Small assembly cells pick light parts out of nests and fixtures where there is no room for jaws that slide sideways. Their builders need a compact pneumatic angular gripper: two fingers that swing together by equal angles, hold a part from outside or from inside, and swing well clear on release. It bolts to existing arms, carries the user's own jaws and works from the plant's air. Some users will add standard 4 mm round cylinder switches; the gripper itself needs no electric supply.

The maker is a machine shop for pneumatic components. It has no moulds or casting dies for this product, and one fitter assembles each unit by hand.

| Need | Target or limit |
|---|---|
| Yearly volume | 1,500 |
| Force per finger, 30 mm from its pivot, at 5 bar | 23.6 N closing, 31.9 N opening |
| Workpiece | 0.2 kg |
| Swing of each finger from parallel | 5° inward to 15° outward |
| Duty | 80 cycles a minute |
| Air | filtered, 1.5 to 7 bar; proof pressure 10.5 bar |
| Surroundings | 0 to 60 °C |
| Body in plan | at most 50 x 30 mm |
| Width over open bare fingers | at most 60 mm |
| Height over bare fingers | at most 85 mm |
| Mass without jaws | at most 230 g |
| Base mounting | two M5 at opposite corners of a 35 x 16 mm rectangle, 8 mm deep; locating recess 21 mm wide, 1.5 mm deep |
| Side mounting | two M5, 16 mm apart, 22 mm above the base, 8 mm deep |
| Rear mounting | two M5, 30 mm apart, 28 mm above the base, 13 mm deep |
| Air fittings | M5, ISO 16030 |
| Jaws | two M4 per finger, 10 mm apart |

# The design

**Force first, inside a 30 mm depth**

The fingers must work hard in both directions, and opening needs more force than closing. That rules out a wedge with return springs: a spring strong enough to give 31.9 N at the finger would take the same force away from closing. I want a double-acting piston pushing outward to open, on its full area, and pulling back to close, on the area left round the rod.

The simplest drive is one cross pin on the rod working in two forked bell cranks. Both fingers follow the same pin, so they stay centred. With a 20 mm bore and a 10 mm rod, 5 bar gives 314 x 0.5 = 157 N out and 236 x 0.5 = 118 N in. Half goes to each finger. On a 15 mm arm that makes 59 x 15 / 30 = 29.5 N closing and 39.3 N opening at the grip point, before friction. The targets allow losses of about a fifth.

A 16 mm bore gives only 201 x 0.5 / 2 x 15 / 30 = 25 N opening. To recover that and cover the same losses, the arm would have to be about 24 mm long. The pivots would then be 48 mm apart, too far for a 50 mm body. A 25 mm bore leaves 2.5 mm walls at the depth limit, before any groove for the cap's ring, and I don't need its force. With the 20 mm bore, a 12 mm arm closes with 23.6 N and leaves nothing for friction. So the bore is 20 mm and the pivots are 30 mm apart.

The pin needs 15 x (tan 5° + tan 15°) = 5.3 mm of stroke. I give it 5.7 mm, from 1.5 mm below the pivots to 4.2 mm above. That swings each finger from 5.7° in to 15.6° out and leaves nearly 0.2 mm at each end for scatter in the stacked pieces.

**Two arms and a rod in a 12 mm slot**

The body is 26 mm deep. A 12.06 mm slot leaves cheeks just under 7 mm thick to carry the pivots. The arms could run inside a forked rod head, but a head within the rod's diameter, with 2 mm prongs, leaves each arm under 3 mm. I turn it round: the rod ends in a flat tongue 4 mm thick, and one arm runs on each side of it, 3.94 mm thick. Both fingers are then the same piece, one turned half a turn.

The tongue also stops the rod from turning. The two forks pull the pin sideways in opposite directions, which makes a couple of about 31 N x 7.55 mm = 0.23 N m at 7 bar, fully open. With 0.05 mm of play on each side, the arms hold the tongue to about 1°.

The pin contact decides the finger's material. At 7 bar, fully open, each fork carries 110 / cos 15.6° = 114 N on 3.45 mm of a 3.03 mm pin. That is 33 N/mm, and the line-contact formula gives about 890 MPa. Aluminium or soft steel would dent. The fingers are 16MnCr5, milled from flat bar, with fork and eye case-hardened and ground. The pin is hardened 100Cr6. The fork's inner end is a 3.2 mm round, wider than the 3.07 mm fork, so the wheel runs out before the stretch where the pin works. It leaves the upper prong 1.4 mm thick, where bending is about 114 x 1.4 / 1.29 = 124 MPa, or twice that if a part meets only one finger, before any notch effect. With the notch, its fatigue life must be worked out, and the prong thickened if it falls short.

The fingers turn on hardened 3.97 mm pins through the full 26 mm of the body. Even if fork and grip forces add directly, about 173 N on 4 x 11.4 mm of eye is under 4 MPa, or under 8 with only one finger loaded, so I fit no bush. An M3 x 4 set screw in each cheek locks each pin.

**The cylinder, from the base up**

I cut the bore straight into the body, with no liner. Its 3 mm wall sees 1.05 x 10 / 3 = 3.5 MPa at proof pressure. The body is 6063-T6: in steel it alone would weigh about 300 g. The switch slots run straight up from the base and are wider inside than at the mouth, so an extrusion die forms them, and about 80 m of profile plus saw cuts covers a year. Each length is sawn, bored in one holding, milled, tapped and hard anodised, which gives the bore, rod guide and slot a wearing surface.

A turned cap closes the base, held by a 21 x 1 retaining ring just above the locating recess. The piston meets the cap's boss when closed. When open, a 2 mm nitrile bumper, die-cut from sheet, meets the bore's end wall. The lower air drilling opens into the room round the boss and the upper one into the room round the bumper, so neither is ever closed off and no seal crosses a hole in service. At 50 mm/s the air in the 1.5 mm drilling moves at 314 x 50 / 1.77, or about 9 m/s.

The stainless rod slides on a 3.1 mm land below the slot, and the brass piston is its second bearing. A bonded NdFeB ring on the piston works the switches, so rod, piston and magnet holder are all non-magnetic. Those three are turned; the rod is also milled at the tongue and ground. Screws, seals, magnet, retaining ring and the check valves for the hoses are bought, and the label is die-cut film.

**Holes that compete for the same metal**

Both M5 ports are on the right side. The base threads take the diagonal that misses the lower port. The rear threads, 13 mm deep, are harder to place: their last full turn passes the switch slot's floor at 0.5 mm. A deeper slot would have stronger lips but would break into the thread, so I accept lips about 0.9 mm thick.

**Putting it together**

The 11.6 mm drive pin can't pass the 10 mm guide, so the rod comes in from the slot with its pin already pressed. Before that, the rod seal is pushed up the bore until it snaps behind a low rim. Bumper, magnet holder and piston follow from the base and are drawn together by one M4 screw; then come the cap and ring. The fingers slide in from the two ends of the slot, each fork taking the pin, and the pivot pins, set screws and label finish the job. The piston seal can be changed from the base with the fingers in place. The rod seal needs the fingers and rod out.

The user connects two hoses, fits one of the two check valves from the box in each and joins its pilot port to the other hose. Switches bring their own leads and slide in from the base.

**Check against the brief**

- **Grip force:** to be tested. The parallel position is the weakest, with 29.5 and 39.3 N before friction; 80% and 81% of that must reach the jaws.
- **Workpiece:** met at 5 bar, 30 mm from the pivots and in gentle moves, if the closing force is. With friction of 0.15, two jaws hold 2 x 23.6 x 0.15 = 7 N against a weight of 2 N. At 1.5 bar that falls to 2.1 N, or less because seal friction doesn't fall in step with pressure: not shown, so the lowest safe pressure must be measured and put to the buyer.
- **Swing:** 5.7° in and 15.6° out at the nominal stops. Inward isn't shown: tolerances from cap to pivot and the play in fork and eye must be summed against the spare 0.19 mm. Outward is to be tested at low pressure, because bumper sheet more than 0.18 mm over its thickness would use up the spare stroke. Thicker sheet must be rejected.
- **Duty:** two strokes take 0.23 s of the 0.75 s cycle. To be tested with the check valves and the user's valve and jaws.
- **Supply:** 7 bar met in the cylinder; the forks await their fatigue sum. Starting at 1.5 bar is to be tested with the check valves fitted, because they need pilot pressure to open and the bumper can seal against the end wall. Closing then starts on the ring outside 17 mm: 87 x 0.15 = 13 N, less seal friction.
- **Proof pressure:** met by calculation. Besides the wall stress above, 330 N on the cap puts about 12 MPa on the retaining ring's groove; 6063-T6 yields at about 170 MPa. Each unit is leak-tested.
- **Temperature:** nitrile seals suit the range. Switching at 60 °C is to be tested.
- **Size:** met. The body is 45 x 26 mm, the open fingers span about 54 mm and the height is just over 75 mm (limits 50 x 30, 60 and 85 mm).
- **Mass:** met by estimate, about 200 g of the 230 g allowed.
- **Mountings, ports and jaw threads:** met as listed; the model has the table's spacings, heights and thread depths.
- **Switches:** the slots suit them. The estimated field at the switch is 8.6 mT, where reed switches need 5; to be tested.
- **Volume and tooling:** tooling met, with an extrusion die and two steel-rule dies. For volume, 1,500 / 250 days = 6 a day; machining and fitting times must still be added up.

The known weak spots stay open. The grip is lost when the air is vented, and a part can then drop or be flung. Against that, I pack two pilot-operated check valves with hand vents in each gripper's box, one for each hose. Before release, they must be tested to keep a 0.2 kg part gripped, from outside and from inside, with the supply off. The model shows neither hoses nor valves. The rod has no bush: if a part meets only one finger at 7 bar, I estimate 120 N on the land, or 120 / (9.93 x 3.1) = 4 MPa, and its wear must be tested. The 0.5 mm wall and the thin slot lips won't forgive over-long rear screws or rough handling. The instructions must limit rear screws to 13 mm in the body, and the lips' strength must be worked out for a clamped switch.

design.py (build123d, millimetres) builds the pieces and their assembly, and ends with product, the parts list, where each made piece names the folder of its shop programs. Its other words: bodies: what moves as one, the first standing still; joins: how the copies of a body hold; joints: a tree, each at 0 in the pose drawn; flexible: thin and springy; stops: copies that meet at the end of a range; loops: pins that close a linkage; order: each copy with the way it comes from, and how far; show: about six seconds of the product at work; stands: false if it is held, hung or bolted down; mounted: what a wall, door or bench holds; along: threaded on before the wire is fixed; yearly: how many are made in a year; spec: the ratings, loads, sizes and flows of such a product; drives: what moves each axis; tools: tool points with their payload.

FILE: design.py
"""Double-acting pneumatic angular gripper, 20 mm bore: one piston swings two bell-crank fingers."""

from math import atan, cos, degrees, isclose, radians, sin, sqrt, tan

from build123d import *


# Threads: major diameter, pitch, tap drill, countersink
M3 = (3, 0.5, 2.5, 3.4)
M4 = (4, 0.7, 3.3, 4.5)
M5 = (5, 0.8, 4.2, 5.6)
TAP_LEAD, SPARE_PITCHES = 1.5, 3  # in pitches: the bottoming tap and the drill go so far past a blind thread's full turns
DRILL_POINT = 140
EDGE = 0.3  # broken edges and lead-ins

# Body, hard anodised without dye; the coat takes 0.025 of the play in bore, rod guide, slot and recess
BODY_W, BODY_T, BODY_H = 45, 26, 53
CORNER_R = 1
SLOT_FLOOR = 36
PIVOT_X, PIVOT_Z, PIVOT_D = 15, 42.5, 4
PIVOT_SINK = 4.8
LOCK_Y = 10  # set screw holes, one in each end of each cheek
LOCK_THREAD = 6.5  # they open into the pivot holes
GROOVE_MOUTH = 3  # switch groove
GROOVE_D, GROOVE_DEPTH, GROOVE_R = 4.2, 4.5, 0.4  # standard C-slot for 4 mm round cylinder switches
# The groove's lips are kept thin, so that its floor clears the rear threads

# Mounting threads and air ports, all ISO M5 x 0.8; depths are of full thread
SIDE_Y, SIDE_Z = 8, 22
SIDE_DEPTH = 8
BASE_X, BASE_Y, BASE_DEPTH = 17.5, 8, 8  # diagonal pair
REAR_X, REAR_Z, REAR_DEPTH = 15, 28, 13
PORT_Y, OPEN_PORT_Z, CLOSE_PORT_Z, PORT_DEPTH = 6.5, 8, 28, 5.5  # ISO 16030 ports, for studs of 4
AIRWAY_D, AIRWAY_DEPTH = 1.5, 16.5

# Cylinder
BORE_D, BORE_TOP = 20, 29
RECESS_D, RECESS_PLAY, RECESS_DEPTH = 21, 0.05, 1.5  # locating recess under the retaining ring, H9 once coated
RING_GROOVE_D, RING_GROOVE_W = 22, 1.1  # DIN 472 for a 21 bore
SHOULDER_Z, LEAD_H = 3.7, 1  # a cone that leads the seals into the bore and stops the cap
GUIDE_D = 10
GLAND_D, GLAND_Z, GLAND_W = 13, 30.2, 2.4  # rod seal groove, half open toward the bore
GLAND_RIM_D, GLAND_MOUTH_D, GLAND_CONE = 12, 13.2, 1  # the seal is pushed straight up a cone and snaps behind this low rim
STROKE, CLOSED_DROP = 5.7, 1.5  # closed, the drive pin stands CLOSED_DROP under the pivots

# Finger, about its pivot
FINGER_W, FINGER_T, FINGER_L = 11.98, 7, 32.5
SIDE_PLAY = 0.08  # the cheeks guide the fingers
HEEL, HEEL_CHAMFER = 3.5, 1.2
ARM_L, ARM_TOP, ARM_CHAMFER, ROOT_R = 18, 3, 0.6, 2.2
LAP_X, LAP_R = 8.5, 1  # from LAP_X on the arm is thinned to pass the rod's tongue
LAP_PLAY = 0.05  # the tongue runs between the ground faces of both arms, which keep the rod from turning
FORK_PLAY, FORK_X = 0.04, 14.2  # FORK_X: centre of the fork's round end
FORK_END_D = 3.2  # wider than the fork, as a run-out for the wheel that grinds its flanks
EYE_SINK = 4.6
JAW_FROM_TIP, JAW_PITCH = 4, 10  # ISO M4 threads for the user's jaws

# Pins
PIVOT_PLAY = 0.03
DRIVE_D, DRIVE_L, DRIVE_PRESS = 3, 11.6, 0.03  # pressed to the middle; it spans both forks, and comes in with the rod from above

# Screws, fitted with thread locker: length, key, socket depth, chamfer
LOCK_L, LOCK_KEY, LOCK_SOCKET, LOCK_POINT = 4, 1.5, 1.5, 0.35  # ISO 4026 M3
SCREW_L, SCREW_KEY, SCREW_SOCKET, SCREW_POINT = 10, 3, 2.2, 0.4  # ISO 4762 M4
SCREW_HEAD_D, SCREW_HEAD_H = 7, 4

# Retaining ring, DIN 472 21 x 1
RING_T, RING_BACK, RING_TIP = 1, 2.4, 1.3
RING_LUG_D, RING_HOLE_D, RING_LUG_R, RING_LUG_ANGLE = 3.8, 2, 8.7, 28

# End cap, from its outer face
CAP_FLANGE_D, CAP_FLANGE_H = 20.9, 1
CAP_D, CAP_H = 19.9, 4.9
CAP_GROOVE_D, CAP_GROOVE_Z, CAP_GROOVE_W = 17.6, 2, 2
CAP_BOSS_D, CAP_BOSS_TOP = 12, 6  # the closed stop; air from the lower port flows round it
CAP_ORING = (17, 1.5)

# Piston, from its lower face; its two brass lands are the rod's second bearing
PISTON_D, PISTON_H = 19.9, 7
PISTON_GROOVE_D, PISTON_GROOVE_W = 14, 2.4
SPIGOT_PLAY = 0.06  # in the magnet, which is bonded on it
PILOT_D, PILOT_H = 7, 4.2  # seat for the rod's nose
SCREW_CLEAR, SCREW_BORE_D, SCREW_SEAT = 4.5, 8, 4.3
JOINT_ORING, JOINT_SEAT_D, JOINT_SEAT_H = (7, 1), 8.6, 1.5  # round the rod's nose; the magnet holder closes the groove

# Magnet: sintered NdFeB N35 gives 8.6 mT on a switch's axis; solid-state switches need 3, reed switches 5
MAGNET_D, MAGNET_BORE, MAGNET_H, MAGNET_PLAY = 19, 12, 3, 0.2
HOLDER_D = 18  # a ring between spigot and rod that covers the magnet and takes the bumper's blow

# Piston rod, from the end of its nose
ROD_D = 9.93
NOSE_PLAY, NOSE_GAP, NOSE_LEAD = 0.05, 0.3, 0.6  # NOSE_GAP: it stops short of its seat's floor
NECK_D, NECK_CONE = 9.4, 0.6  # the neck holds the bumper, and its cone opens the rod seal's lip
TONGUE_W, TONGUE_T, TONGUE_R = 9.4, 4, 0.6
TONGUE_BELOW, TONGUE_ABOVE = 5.3, 3.2  # below and above the drive pin
DRIVE_SINK = 3.6
ROD_THREAD = 8
BUMPER_D, BUMPER_H = 17, 2

# Moulded seals, as free
PISTON_SEAL_ID, PISTON_SEAL_OD, PISTON_SEAL_W, PISTON_SEAL_RIB = 13.6, 20.6, 2.2, 1.4
ROD_SEAL_H, ROD_SEAL_FLARE, ROD_SEAL_LIP = 2.1, 0.2, 0.55

# Label, blank
LABEL_W, LABEL_H, LABEL_T, LABEL_R, LABEL_Z = 28, 16, 0.1, 1.5, 9.2

# Sizes that follow
SLOT_W = FINGER_W + SIDE_PLAY
GROOVE_X = BODY_W / 2 - GROOVE_DEPTH + GROOVE_D / 2
GLAND_TOP = GLAND_Z + GLAND_W
FORK_W = DRIVE_D + DRIVE_PRESS + FORK_PLAY
LAP_Y = TONGUE_T / 2 + LAP_PLAY
JAW_HOLES = [FINGER_L - JAW_FROM_TIP, FINGER_L - JAW_FROM_TIP - JAW_PITCH]
BASE_HOLES = [(BASE_X, -BASE_Y), (-BASE_X, BASE_Y)]
PORTS = [(PORT_Y, OPEN_PORT_Z), (-PORT_Y, CLOSE_PORT_Z)]
CAP_Z = RECESS_DEPTH + RING_T
CLOSED_Z = CAP_Z + CAP_BOSS_TOP  # the piston's lower face when closed
SPIGOT_TOP = PISTON_H + MAGNET_H + MAGNET_PLAY
ROD_ON_PISTON = SPIGOT_TOP - PILOT_H + NOSE_GAP
HOLDER_H = BORE_TOP - BUMPER_H - STROKE - CLOSED_Z - SPIGOT_TOP
NOSE_L = SPIGOT_TOP + HOLDER_H - ROD_ON_PISTON
DRIVE_ON_ROD = PIVOT_Z - CLOSED_DROP - CLOSED_Z - ROD_ON_PISTON
TONGUE_ROOT = DRIVE_ON_ROD - TONGUE_BELOW
ROD_L = DRIVE_ON_ROD + TONGUE_ABOVE

SWING = 5  # each finger, outward from parallel
DRIVE_Z = PIVOT_Z + PIVOT_X * tan(radians(SWING))
ROD_Z = DRIVE_Z - DRIVE_ON_ROD
PISTON_Z = ROD_Z - ROD_ON_PISTON
LIFT = PISTON_Z - CLOSED_Z


def point_length(d):
    """Length of a drill's point."""
    return d / 2 / tan(radians(DRILL_POINT / 2))


def tapped_depth(thread, depth):
    """Depth of the tap's tip in a blind thread of this full depth."""
    return depth + TAP_LEAD * thread[1]


def drilled_depth(thread, depth):
    """Depth of the tap drill's full diameter under a blind thread."""
    return depth + SPARE_PITCHES * thread[1]


def tapped_hole(thread, depth):
    """The room of a countersunk blind thread: mouth on z = 0, running down."""
    d, _, core, sink = thread
    tapped, drilled = tapped_depth(thread, depth), drilled_depth(thread, depth)
    with BuildPart(mode=Mode.PRIVATE) as hole:
        with BuildSketch(Plane.XZ):
            Polygon((0, 0), (0, -drilled - point_length(core)), (core / 2, -drilled), (core / 2, -tapped),
                    (d / 2, -tapped), (d / 2, (d - sink) / 2), (sink / 2, 0), align=None)
        revolve(axis=Axis.Z)
    return hole.part


def body_section():
    """The extruded section, with a C-slot in each narrow side."""
    with BuildSketch(mode=Mode.PRIVATE) as section:
        RectangleRounded(BODY_W, BODY_T, CORNER_R)
        with PolarLocations(GROOVE_X, 2):
            Circle(GROOVE_D / 2, mode=Mode.SUBTRACT)
            Rectangle(GROOVE_DEPTH, GROOVE_MOUTH, align=(Align.MIN, Align.CENTER), mode=Mode.SUBTRACT)
        fillet(section.vertices().filter_by(lambda v: isclose(abs(v.Y), GROOVE_MOUTH / 2, abs_tol=1e-4)), GROOVE_R)
    return section.sketch


def bore_profile():
    """Corners (radius, z) of the cylinder from the base up to the slot, without its two grooves."""
    recess, bore, rim, guide = (RECESS_D + RECESS_PLAY) / 2, BORE_D / 2, GLAND_RIM_D / 2, GUIDE_D / 2
    return [(recess + EDGE, 0), (recess, EDGE), (recess, SHOULDER_Z), (bore, SHOULDER_Z + LEAD_H), (bore, BORE_TOP),
            (GLAND_MOUTH_D / 2, BORE_TOP), (rim, BORE_TOP + GLAND_CONE), (rim, GLAND_TOP),
            (guide, GLAND_TOP), (guide, SLOT_FLOOR - EDGE), (guide + EDGE, SLOT_FLOOR)]


def make_body():
    with BuildPart() as body:
        extrude(body_section(), amount=BODY_H)

        # Finger slot
        with Locations((0, 0, SLOT_FLOOR)):
            Box(BODY_W, SLOT_W, BODY_H - SLOT_FLOOR, align=(Align.CENTER, Align.CENTER, Align.MIN), mode=Mode.SUBTRACT)
        chamfer(body.edges().group_by(Axis.Z)[-1], EDGE)

        # Broken edge round the base
        with BuildPart(mode=Mode.INTERSECT) as envelope:
            with BuildSketch():
                RectangleRounded(BODY_W, BODY_T, CORNER_R)
            extrude(amount=BODY_H)
            chamfer(envelope.edges().group_by(Axis.Z)[0], EDGE)

        # Cylinder and rod guide, with the grooves for retaining ring and rod seal
        with BuildSketch(Plane.XZ):
            Polygon((0, 0), *bore_profile(), (0, SLOT_FLOOR), align=None)
            with Locations((0, RECESS_DEPTH)):
                Rectangle(RING_GROOVE_D / 2, RING_GROOVE_W, align=Align.MIN)
            with Locations((0, GLAND_Z)):
                Rectangle(GLAND_D / 2, GLAND_W, align=Align.MIN)
        revolve(axis=Axis.Z, mode=Mode.SUBTRACT)

        # Pivot holes and their set screw threads
        for side in (1, -1):
            with Locations(*[Plane((x, side * BODY_T / 2, PIVOT_Z), z_dir=(0, side, 0)) for x in (PIVOT_X, -PIVOT_X)]):
                CounterSinkHole(PIVOT_D / 2, PIVOT_SINK / 2, BODY_T / 2, counter_sink_angle=90)
            with Locations(*[Plane((side * BODY_W / 2, y, PIVOT_Z), z_dir=(side, 0, 0)) for y in (LOCK_Y, -LOCK_Y)]):
                add(tapped_hole(M3, LOCK_THREAD), mode=Mode.SUBTRACT)

        # Mounting threads in the base, the left side and the rear face
        with Locations(*[Plane((x, y, 0), z_dir=(0, 0, -1)) for x, y in BASE_HOLES]):
            add(tapped_hole(M5, BASE_DEPTH), mode=Mode.SUBTRACT)
        with Locations(*[Plane((-BODY_W / 2, y, SIDE_Z), z_dir=(-1, 0, 0)) for y in (SIDE_Y, -SIDE_Y)]):
            add(tapped_hole(M5, SIDE_DEPTH), mode=Mode.SUBTRACT)
        with Locations(*[Plane((x, BODY_T / 2, REAR_Z), z_dir=(0, 1, 0)) for x in (REAR_X, -REAR_X)]):
            add(tapped_hole(M5, REAR_DEPTH), mode=Mode.SUBTRACT)

        # Air ports, each drilled on into the bore
        with Locations(*[Plane((BODY_W / 2, y, z), z_dir=(1, 0, 0)) for y, z in PORTS]):
            add(tapped_hole(M5, PORT_DEPTH), mode=Mode.SUBTRACT)
            Hole(AIRWAY_D / 2, AIRWAY_DEPTH)
    return body.part


def finger_outline():
    """Corners (x, z, radius) of the right finger, anticlockwise from its heel."""
    half = FINGER_T / 2
    return [(half - HEEL_CHAMFER, -HEEL, 0), (half, HEEL_CHAMFER - HEEL, 0),
            (half, FINGER_L - EDGE, 0), (half - EDGE, FINGER_L, 0), (EDGE - half, FINGER_L, 0), (-half, FINGER_L - EDGE, 0),
            (-half, ARM_TOP, ROOT_R), (ARM_CHAMFER - ARM_L, ARM_TOP, 0), (-ARM_L, ARM_TOP - ARM_CHAMFER, 0),
            (-ARM_L, ARM_CHAMFER - HEEL, 0), (ARM_CHAMFER - ARM_L, -HEEL, 0)]


def fork_outline(width=FORK_W):
    """Corners (x, z) of the fork's upper flank, from its round end out to its lead-in."""
    start = FORK_X + sqrt(FORK_END_D**2 - width**2) / 2
    return [(-start, width / 2), (EDGE - ARM_L, width / 2), (-ARM_L, width / 2 + EDGE)]


def make_finger():
    with BuildPart() as finger:
        # Bell crank
        with BuildSketch(Plane.XZ) as crank:
            Polygon(*[(x, z) for x, z, _ in finger_outline()], align=None)
            fillet(crank.vertices().sort_by_distance((-FINGER_T / 2, ARM_TOP, 0))[0], ROOT_R)
        extrude(amount=FINGER_W / 2, both=True)
        sides = finger.edges().group_by(Axis.Y)
        chamfer(sides[0] + sides[-1], EDGE)

        # The arm keeps only its rear part, which runs between cheek and tongue and has a lead-in at its tip
        with BuildSketch() as lap:
            Polygon((-LAP_X, -FINGER_W), (-LAP_X, LAP_Y), (EDGE - ARM_L, LAP_Y), (-ARM_L - EDGE, LAP_Y + 2 * EDGE),
                    (-ARM_L - EDGE, -FINGER_W), align=None)
            fillet(lap.vertices().sort_by_distance((-LAP_X, LAP_Y, 0))[0], LAP_R)
        extrude(amount=HEEL + EDGE, both=True, mode=Mode.SUBTRACT)

        # Fork for the drive pin
        with BuildSketch(Plane.XZ):
            Polygon(*fork_outline(), *[(x, -z) for x, z in reversed(fork_outline())], align=None)
            with Locations((-FORK_X, 0)):
                Circle(FORK_END_D / 2)
        extrude(amount=FINGER_W / 2, both=True, mode=Mode.SUBTRACT)

        # Pivot eye and jaw threads, countersunk from both sides
        for side in (1, -1):
            with Locations(Plane((0, side * FINGER_W / 2, 0), z_dir=(0, side, 0))):
                CounterSinkHole(PIVOT_D / 2, EYE_SINK / 2, FINGER_W, counter_sink_angle=90)
            with Locations(*[Plane((side * FINGER_T / 2, 0, z), z_dir=(side, 0, 0)) for z in JAW_HOLES]):
                CounterSinkHole(M4[0] / 2, M4[3] / 2, FINGER_T, counter_sink_angle=90)
    return finger.part


def pin(d, length):
    with BuildPart() as part:
        Cylinder(d / 2, length)
        chamfer(part.edges().filter_by(GeomType.CIRCLE), EDGE)
    return part.part


def make_pivot_pin():
    return pin(PIVOT_D - PIVOT_PLAY, BODY_T)


def make_drive_pin():
    return pin(DRIVE_D + DRIVE_PRESS, DRIVE_L)


def rod_profile(d=ROD_D):
    """Corners (radius, z) of the rod from its nose up to the tongue's root."""
    nose, neck = (PILOT_D - NOSE_PLAY) / 2, NECK_D / 2
    return [(nose - EDGE, 0), (nose, NOSE_LEAD), (nose, NOSE_L), (neck - EDGE, NOSE_L), (neck, NOSE_L + EDGE),
            (neck, NOSE_L + BUMPER_H), (d / 2, NOSE_L + BUMPER_H + NECK_CONE), (d / 2, TONGUE_ROOT)]


def make_piston_rod():
    with BuildPart() as rod:
        with BuildSketch(Plane.XZ):
            Polygon((0, 0), *rod_profile(), (0, TONGUE_ROOT), align=None)
        revolve(axis=Axis.Z)

        # Thread for the piston's screw
        with Locations(Plane((0, 0, 0), z_dir=(0, 0, -1))):
            add(tapped_hole(M4, ROD_THREAD), mode=Mode.SUBTRACT)

        # Tongue between the two forks, and the drive pin's hole
        with BuildSketch(Plane.XY.offset(TONGUE_ROOT)):
            RectangleRounded(TONGUE_W, TONGUE_T, TONGUE_R)
        extrude(amount=ROD_L - TONGUE_ROOT)
        chamfer(rod.edges().group_by(Axis.Z)[-1], EDGE)
        with Locations(Plane((0, TONGUE_T / 2, DRIVE_ON_ROD), z_dir=(0, 1, 0))):
            CounterSinkHole(DRIVE_D / 2, DRIVE_SINK / 2, TONGUE_T, counter_sink_angle=90)
    return rod.part


def piston_profile():
    """Corners (radius, z) of the piston from its spigot down, without the seal's groove."""
    spigot, rim = (MAGNET_BORE - SPIGOT_PLAY) / 2, PISTON_D / 2
    return [(spigot - EDGE, SPIGOT_TOP), (spigot, SPIGOT_TOP - EDGE), (spigot, PISTON_H),
            (rim - EDGE, PISTON_H), (rim, PISTON_H - EDGE), (rim, EDGE), (rim - EDGE, 0)]


def seat_profile():
    """Corners (radius, z) of the piston's seats for the joint O-ring and the rod's nose, from the mouth down."""
    ring, pilot, step = JOINT_SEAT_D / 2, PILOT_D / 2, SPIGOT_TOP - JOINT_SEAT_H
    return [(ring + EDGE, SPIGOT_TOP), (ring, SPIGOT_TOP - EDGE), (ring, step), (pilot, step), (pilot, SPIGOT_TOP - PILOT_H)]


def make_piston():
    with BuildPart() as piston:
        with BuildSketch(Plane.XZ):
            Polygon((0, 0), *reversed(piston_profile()), *seat_profile(), (0, SPIGOT_TOP - PILOT_H), align=None)
            with Locations((PISTON_GROOVE_D / 2, PISTON_H / 2)):
                Rectangle(PISTON_D, PISTON_GROOVE_W, align=(Align.MIN, Align.CENTER), mode=Mode.SUBTRACT)
        revolve(axis=Axis.Z)

        # Hole for the screw, its head sunk
        with Locations(Plane((0, 0, 0), z_dir=(0, 0, -1))):
            CounterBoreHole(SCREW_CLEAR / 2, SCREW_BORE_D / 2, SCREW_SEAT)
        chamfer(piston.edges().group_by(Axis.Z)[0].sort_by(SortBy.RADIUS)[0], EDGE)
    return piston.part


def make_magnet_holder():
    with BuildPart() as holder:
        with BuildSketch():
            Circle(HOLDER_D / 2)
            Circle(PILOT_D / 2, mode=Mode.SUBTRACT)
        extrude(amount=HOLDER_H)
        chamfer(holder.edges().filter_by(GeomType.CIRCLE), EDGE)
    return holder.part


def cap_profile():
    """Corners (radius, z) of the end cap from its boss down, without the O-ring's groove."""
    boss, plug, flange = CAP_BOSS_D / 2, CAP_D / 2, CAP_FLANGE_D / 2
    return [(boss - EDGE, CAP_BOSS_TOP), (boss, CAP_BOSS_TOP - EDGE), (boss, CAP_H), (plug - EDGE, CAP_H),
            (plug, CAP_H - EDGE), (plug, CAP_FLANGE_H), (flange, CAP_FLANGE_H), (flange, EDGE), (flange - EDGE, 0)]


def make_end_cap():
    with BuildPart() as cap:
        with BuildSketch(Plane.XZ):
            Polygon((0, 0), *reversed(cap_profile()), (0, CAP_BOSS_TOP), align=None)
            with Locations((CAP_GROOVE_D / 2, CAP_GROOVE_Z)):
                Rectangle(CAP_D, CAP_GROOVE_W, align=Align.MIN, mode=Mode.SUBTRACT)
        revolve(axis=Axis.Z)
    return cap.part


def make_bumper():
    with BuildPart() as bumper:
        with BuildSketch():
            Circle(BUMPER_D / 2)
            Circle(NECK_D / 2, mode=Mode.SUBTRACT)
        extrude(amount=BUMPER_H)
    return bumper.part


def make_label():
    with BuildPart() as label:
        with BuildSketch():
            RectangleRounded(LABEL_W, LABEL_H, LABEL_R)
        extrude(amount=LABEL_T)
    return label.part


# Bought parts


def make_magnet():
    with BuildPart() as magnet:
        with BuildSketch():
            Circle(MAGNET_D / 2)
            Circle(MAGNET_BORE / 2, mode=Mode.SUBTRACT)
        extrude(amount=MAGNET_H)
        chamfer(magnet.edges().filter_by(GeomType.CIRCLE), EDGE)
    return magnet.part


def o_ring(bore, cord):
    with BuildPart() as ring:
        Torus((bore + cord) / 2, cord / 2)
    return ring.part


def make_cap_o_ring():
    return o_ring(*CAP_ORING)


def make_joint_o_ring():
    return o_ring(*JOINT_ORING)


def make_piston_seal():
    """A wide foot, a slim waist and a round rib that seals both ways."""
    foot, rib = PISTON_SEAL_ID / 2, (PISTON_SEAL_OD - PISTON_SEAL_RIB) / 2
    with BuildPart() as seal:
        with BuildSketch(Plane.XZ):
            with Locations((foot, 0)):
                Rectangle(PISTON_SEAL_RIB, PISTON_SEAL_W, align=(Align.MIN, Align.CENTER))
                Rectangle(rib - foot, PISTON_SEAL_W / 2, align=(Align.MIN, Align.CENTER))
            with Locations((rib, 0)):
                Circle(PISTON_SEAL_RIB / 2)
        revolve(axis=Axis.Z)
    return seal.part


def make_rod_seal():
    """A U-ring with its lips down, toward the pressure."""
    inner, outer = GUIDE_D / 2, GLAND_D / 2
    lip_in, lip_out = inner - ROD_SEAL_FLARE, outer + ROD_SEAL_FLARE
    with BuildPart() as seal:
        with BuildSketch(Plane.XZ):
            Polygon((lip_in, 0), (lip_in + ROD_SEAL_LIP, 0), ((inner + outer) / 2, ROD_SEAL_H / 2), (lip_out - ROD_SEAL_LIP, 0),
                    (lip_out, 0), (outer, ROD_SEAL_H / 2), (outer, ROD_SEAL_H), (inner, ROD_SEAL_H), (inner, ROD_SEAL_H / 2), align=None)
        revolve(axis=Axis.Z)
    return seal.part


def make_retaining_ring():
    outer, shift = RING_GROOVE_D / 2, (RING_BACK - RING_TIP) / 2
    gap = outer * tan(radians(RING_LUG_ANGLE))
    with BuildPart() as ring:
        with BuildSketch():
            Circle(outer)
            with Locations((shift, 0)):
                Circle(outer - RING_BACK + shift, mode=Mode.SUBTRACT)
            Polygon((0, 0), (outer, -gap), (outer, gap), align=None, mode=Mode.SUBTRACT)
            with PolarLocations(RING_LUG_R, 2, -RING_LUG_ANGLE, 2 * RING_LUG_ANGLE, endpoint=True):
                Circle(RING_LUG_D / 2)
                Circle(RING_HOLE_D / 2, mode=Mode.SUBTRACT)
        extrude(amount=RING_T)
    return ring.part


def hex_socket(across_flats, top, depth):
    with BuildPart(mode=Mode.PRIVATE) as socket:
        with BuildSketch(Plane.XY.offset(top)):
            RegularPolygon(across_flats / 2, 6, major_radius=False)
        extrude(amount=-depth)
    return socket.part


def make_piston_screw():
    with BuildPart() as screw:
        Cylinder(SCREW_HEAD_D / 2, SCREW_HEAD_H, align=(Align.CENTER, Align.CENTER, Align.MIN))
        Cylinder(M4[0] / 2, SCREW_L, align=(Align.CENTER, Align.CENTER, Align.MAX))
        ends = screw.edges().filter_by(GeomType.CIRCLE).sort_by(Axis.Z)
        chamfer([ends[0], ends[-1]], SCREW_POINT)
        add(hex_socket(SCREW_KEY, SCREW_HEAD_H, SCREW_SOCKET), mode=Mode.SUBTRACT)
    return screw.part


def make_set_screw():
    with BuildPart() as screw:
        Cylinder(M3[0] / 2, LOCK_L, align=(Align.CENTER, Align.CENTER, Align.MAX))
        chamfer(screw.edges().filter_by(GeomType.CIRCLE).sort_by(Axis.Z)[0], LOCK_POINT)
        add(hex_socket(LOCK_KEY, 0, LOCK_SOCKET), mode=Mode.SUBTRACT)
    return screw.part


if __name__ == "__main__":
    finger, pivot_pin, set_screw = make_finger(), make_pivot_pin(), make_set_screw()
    lock_x = PIVOT_X + (PIVOT_D - PIVOT_PLAY) / 2 + LOCK_L
    assembly = Compound(children=[
        Location((0, 0, 0)) * make_body(),  # Body-1
        Location((PIVOT_X, 0, PIVOT_Z), (0, SWING, 0)) * finger,  # Finger-1
        Location((-PIVOT_X, 0, PIVOT_Z), (0, -SWING, 180)) * finger,  # Finger-2
        *[Location((x, 0, PIVOT_Z), (90, 0, 0)) * pivot_pin for x in (PIVOT_X, -PIVOT_X)],  # Pivot pin
        *[Location((side * lock_x, y, PIVOT_Z), (0, side * 90, 0)) * set_screw for side in (1, -1) for y in (-LOCK_Y, LOCK_Y)],  # Set screw
        Location((0, 0, ROD_Z)) * make_piston_rod(),  # Piston rod-1
        Location((0, 0, DRIVE_Z), (90, 0, 0)) * make_drive_pin(),  # Drive pin-1
        Location((0, 0, ROD_Z + NOSE_L)) * make_bumper(),  # Bumper-1
        Location((0, 0, PISTON_Z + SPIGOT_TOP)) * make_magnet_holder(),  # Magnet holder-1
        Location((0, 0, PISTON_Z)) * make_piston(),  # Piston-1
        Location((0, 0, PISTON_Z + PISTON_H / 2)) * make_piston_seal(),  # Piston seal-1
        Location((0, 0, PISTON_Z + PISTON_H)) * make_magnet(),  # Magnet-1
        Location((0, 0, PISTON_Z + SPIGOT_TOP - JOINT_SEAT_H / 2)) * make_joint_o_ring(),  # Joint O-ring-1
        Location((0, 0, PISTON_Z + SCREW_SEAT), (180, 0, 0)) * make_piston_screw(),  # Piston screw-1
        Location((0, 0, GLAND_TOP - ROD_SEAL_H)) * make_rod_seal(),  # Rod seal-1
        Location((0, 0, CAP_Z)) * make_end_cap(),  # End cap-1
        Location((0, 0, CAP_Z + CAP_GROOVE_Z + CAP_GROOVE_W / 2)) * make_cap_o_ring(),  # Cap O-ring-1
        Location((0, 0, RECESS_DEPTH)) * make_retaining_ring(),  # Retaining ring-1
        Location((0, -BODY_T / 2, LABEL_Z), (90, 0, 0)) * make_label(),  # Label-1
    ])

SIN, COS = sin(radians(SWING)), cos(radians(SWING))
GRIP_L = 30  # the rated grip point, from the pivot
GRIP_X, GRIP_Z = PIVOT_X + GRIP_L * SIN - FINGER_T / 2 * COS, PIVOT_Z + GRIP_L * COS + FINGER_T / 2 * SIN
BACK_X, BACK_Z = GRIP_X + FINGER_T * COS, GRIP_Z - FINGER_T * SIN
CLOSED, OPEN = -LIFT, STROKE - LIFT
FINGER_RANGE = [degrees(atan((lift - CLOSED_DROP) / PIVOT_X)) - SWING for lift in (0, STROKE)]  # covers the rated 5 degrees in to 15 out
UP, DOWN = [0, 0, 1], [0, 0, -1]

product = {
    "name": "Pneumatic angular gripper, 20 mm bore",
    "yearly": 1500,
    "pieces": {
        "Body": {"folder": "body", "material": "aluminium 6063-T6", "finish": "anodised aluminium"},
        "Finger": {"folder": "finger", "material": "case-hardening steel 16MnCr5", "finish": "blackened steel"},
        "Pivot pin": {"folder": "pivot_pin", "material": "bearing steel 100Cr6", "finish": "steel"},
        "Drive pin": {"folder": "drive_pin", "material": "bearing steel 100Cr6", "finish": "steel"},
        "Piston rod": {"folder": "piston_rod", "material": "stainless steel 303", "finish": "stainless steel"},
        "Piston": {"folder": "piston", "material": "brass C360", "finish": "brass"},
        "Magnet holder": {"folder": "magnet_holder", "material": "aluminium 6061-T6", "finish": "anodised aluminium"},
        "End cap": {"folder": "end_cap", "material": "aluminium 6061-T6", "finish": "anodised aluminium"},
        "Bumper": {"folder": "bumper", "material": "rubber NBR", "finish": "black rubber"},
        "Label": {"folder": "label", "material": "PET", "finish": "#eceffa plastic"},
        "Set screw": {"bought": "ISO4026 M3x4", "finish": "blackened steel"},
        "Piston screw": {"bought": "ISO4762 M4x10", "finish": "stainless steel"},
        "Cap O-ring": {"bought": "ORING 17x1.5", "material": "rubber NBR", "finish": "black rubber"},
        "Joint O-ring": {"bought": "ORING 7x1", "material": "rubber NBR", "finish": "black rubber"},
        "Piston seal": {"bought": "double-acting pneumatic piston seal NBR 20 x 14 x 2.2", "material": "rubber NBR", "finish": "black rubber", "grams": 0.4},
        "Rod seal": {"bought": "pneumatic rod lip seal NBR 10 x 13 x 2.1", "material": "rubber NBR", "finish": "black rubber", "grams": 0.15},
        "Magnet": {"bought": "sintered NdFeB ring magnet N35 19 x 12 x 3, axial, nickel plated", "material": "NdFeB", "finish": "nickel", "grams": 3.8},
        "Retaining ring": {"bought": "internal retaining ring (circlip) DIN 472 21 x 1", "material": "spring steel", "finish": "zinc steel", "grams": 0.8, "flexible": True},
    },
    "bodies": {
        "body": ["Body-1"],
        "piston": ["Piston rod-1", "Drive pin-1", "Bumper-1", "Magnet holder-1", "Piston-1", "Piston seal-1", "Magnet-1", "Joint O-ring-1", "Piston screw-1"],
        "right finger": ["Finger-1"],
        "left finger": ["Finger-2"],
    },
    "joins": [
        ["Drive pin-1", "Piston rod-1", "press"],
        ["Magnet-1", "Piston-1", "glue"],
        ["Retaining ring-1", "Body-1", "snap"],
        ["Label-1", "Body-1", "glue"],
    ],
    "joints": [
        {"name": "piston", "type": "slide", "on": "body", "moves": "piston", "at": [0, 0, GLAND_Z], "axis": UP, "range": [CLOSED, OPEN]},
        {"name": "right finger", "type": "hinge", "on": "body", "moves": "right finger", "at": [PIVOT_X, 0, PIVOT_Z], "axis": [0, 1, 0], "range": FINGER_RANGE},
        {"name": "left finger", "type": "hinge", "on": "body", "moves": "left finger", "at": [-PIVOT_X, 0, PIVOT_Z], "axis": [0, -1, 0], "range": FINGER_RANGE},
    ],
    "loops": [
        {"type": "slot", "between": ["right finger", "piston"], "at": [0, 0, DRIVE_Z], "axis": [0, 1, 0], "along": [COS, 0, -SIN]},
        {"type": "slot", "between": ["left finger", "piston"], "at": [0, 0, DRIVE_Z], "axis": [0, 1, 0], "along": [-COS, 0, -SIN]},
    ],
    "stops": [
        {"joint": "piston", "at": CLOSED, "between": ["Piston-1", "End cap-1"]},
        {"joint": "piston", "at": OPEN, "between": ["Bumper-1", "Body-1"]},
    ],
    # Supply: filtered air, 1.5 to 7 bar, from an outside 5/2 valve; the lower port opens, the upper one closes.
    # The gripper has no electric part, so no rail, board or cable; its magnet works optional 4 mm round switches in the C-slots.
    # Rated: the closing stroke at 5 bar (236 mm2). Peak: the same at 7 bar. Opening (314 mm2) gives 157 and 220 N.
    "drives": [{"joint": "piston", "by": ["Body-1", "Piston-1"], "rated": 118, "peak": 165, "speed": 50, "brake": False}],
    "tools": [{"on": "Finger-1", "at": [GRIP_X, 0, GRIP_Z], "payload_kg": 0.2}],
    # Lithium grease NLGI 2 goes on seals, bore and rod, and on tongue, pins, forks and both cheeks.
    # The cylinder is filled with the body base up, on a fixture that backs the rod and holds its tongue.
    "order": [
        {"put": ["Body-1"]},
        {"put": ["Rod seal-1"], "from": DOWN, "travel": 35},  # on a mandrel, heel first
        {"group": "rod", "steps": [
            {"put": ["Piston rod-1"]},
            {"put": ["Drive pin-1"], "from": [0, 1, 0], "travel": 15},
        ]},
        {"put": ["@rod"], "from": UP, "travel": 40},
        {"put": ["Bumper-1"], "from": DOWN, "travel": 30},
        {"put": ["Magnet holder-1"], "from": DOWN, "travel": 30},
        {"group": "piston", "steps": [
            {"put": ["Piston-1"]},
            {"put": ["Piston seal-1"], "from": DOWN, "travel": 8},  # stretched over the rim
            {"put": ["Magnet-1"], "from": UP, "travel": 8},
            {"put": ["Joint O-ring-1"], "from": UP, "travel": 5},
        ]},
        {"put": ["@piston"], "from": DOWN, "travel": 25},
        {"put": ["Piston screw-1"], "from": DOWN, "travel": 30},
        {"group": "cap", "steps": [
            {"put": ["End cap-1"]},
            {"put": ["Cap O-ring-1"], "from": UP, "travel": 6},
        ]},
        {"put": ["@cap"], "from": DOWN, "travel": 12},
        {"put": ["Retaining ring-1"], "from": DOWN, "travel": 6},  # drawn together with pliers
        {"put": ["Finger-1"], "from": [COS, 0, -SIN], "travel": 28},
        {"put": ["Finger-2"], "from": [-COS, 0, -SIN], "travel": 28},
        {"put": ["Pivot pin-1", "Pivot pin-2"], "from": [0, -1, 0], "travel": 30},
        {"put": ["Set screw-1", "Set screw-2"], "from": [1, 0, 0], "travel": 10},
        {"put": ["Set screw-3", "Set screw-4"], "from": [-1, 0, 0], "travel": 10},
        {"put": ["Label-1"], "from": [0, -1, 0], "travel": 8},
    ],
    "show": [
        {"move": {"piston": OPEN}, "seconds": 1},
        {"move": {"piston": CLOSED}, "seconds": 1.2},
        {"move": {"piston": CLOSED}, "seconds": 0.6},
        {"move": {"piston": OPEN}, "seconds": 1.2},
        {"move": {"piston": CLOSED}, "seconds": 1.2},
        {"move": {"piston": 0}, "seconds": 0.8},
    ],
    "stands": False,
    "mounted": ["Body-1"],
    "spec": {
        "size": [BODY_W, BODY_T, PIVOT_Z + FINGER_L],
        "grams": 200,
        "mates": [["Body-1", "M5"], ["Finger-1", "M4"], ["Finger-2", "M4"]],
        "work": [
            {"drive": "piston", "by": "fluid", "out": "right finger", "travel": 20, "newtons": 2 * 23.6 * GRIP_L, "rated": 118},
            {"drive": "piston", "by": "fluid", "out": "left finger", "travel": 20, "newtons": 2 * 31.9 * GRIP_L, "rated": 157},
        ],
        # Proof pressure, and the opening force at 7 bar against a part
        "loads": [
            {"in": "Body-1", "bar": 10.5},
            {"on": "Finger-1", "newtons": 55, "way": [-COS, 0, SIN], "at": [BACK_X, 0, BACK_Z]},
            {"on": "Finger-2", "newtons": 55, "way": [COS, 0, SIN], "at": [-BACK_X, 0, BACK_Z]},
        ],
        "flows": [
            {"of": "air", "bar": 7, "in": [BODY_W / 2 - 1, PORT_Y, OPEN_PORT_Z], "out": [0, (CAP_BOSS_D + BORE_D) / 4, OPEN_PORT_Z], "bore": 1},
            {"of": "air", "bar": 7, "in": [BODY_W / 2 - 1, -PORT_Y, CLOSE_PORT_Z], "out": [0, -(BUMPER_D + BORE_D) / 4, CLOSE_PORT_Z], "bore": 1},
        ],
    },
}
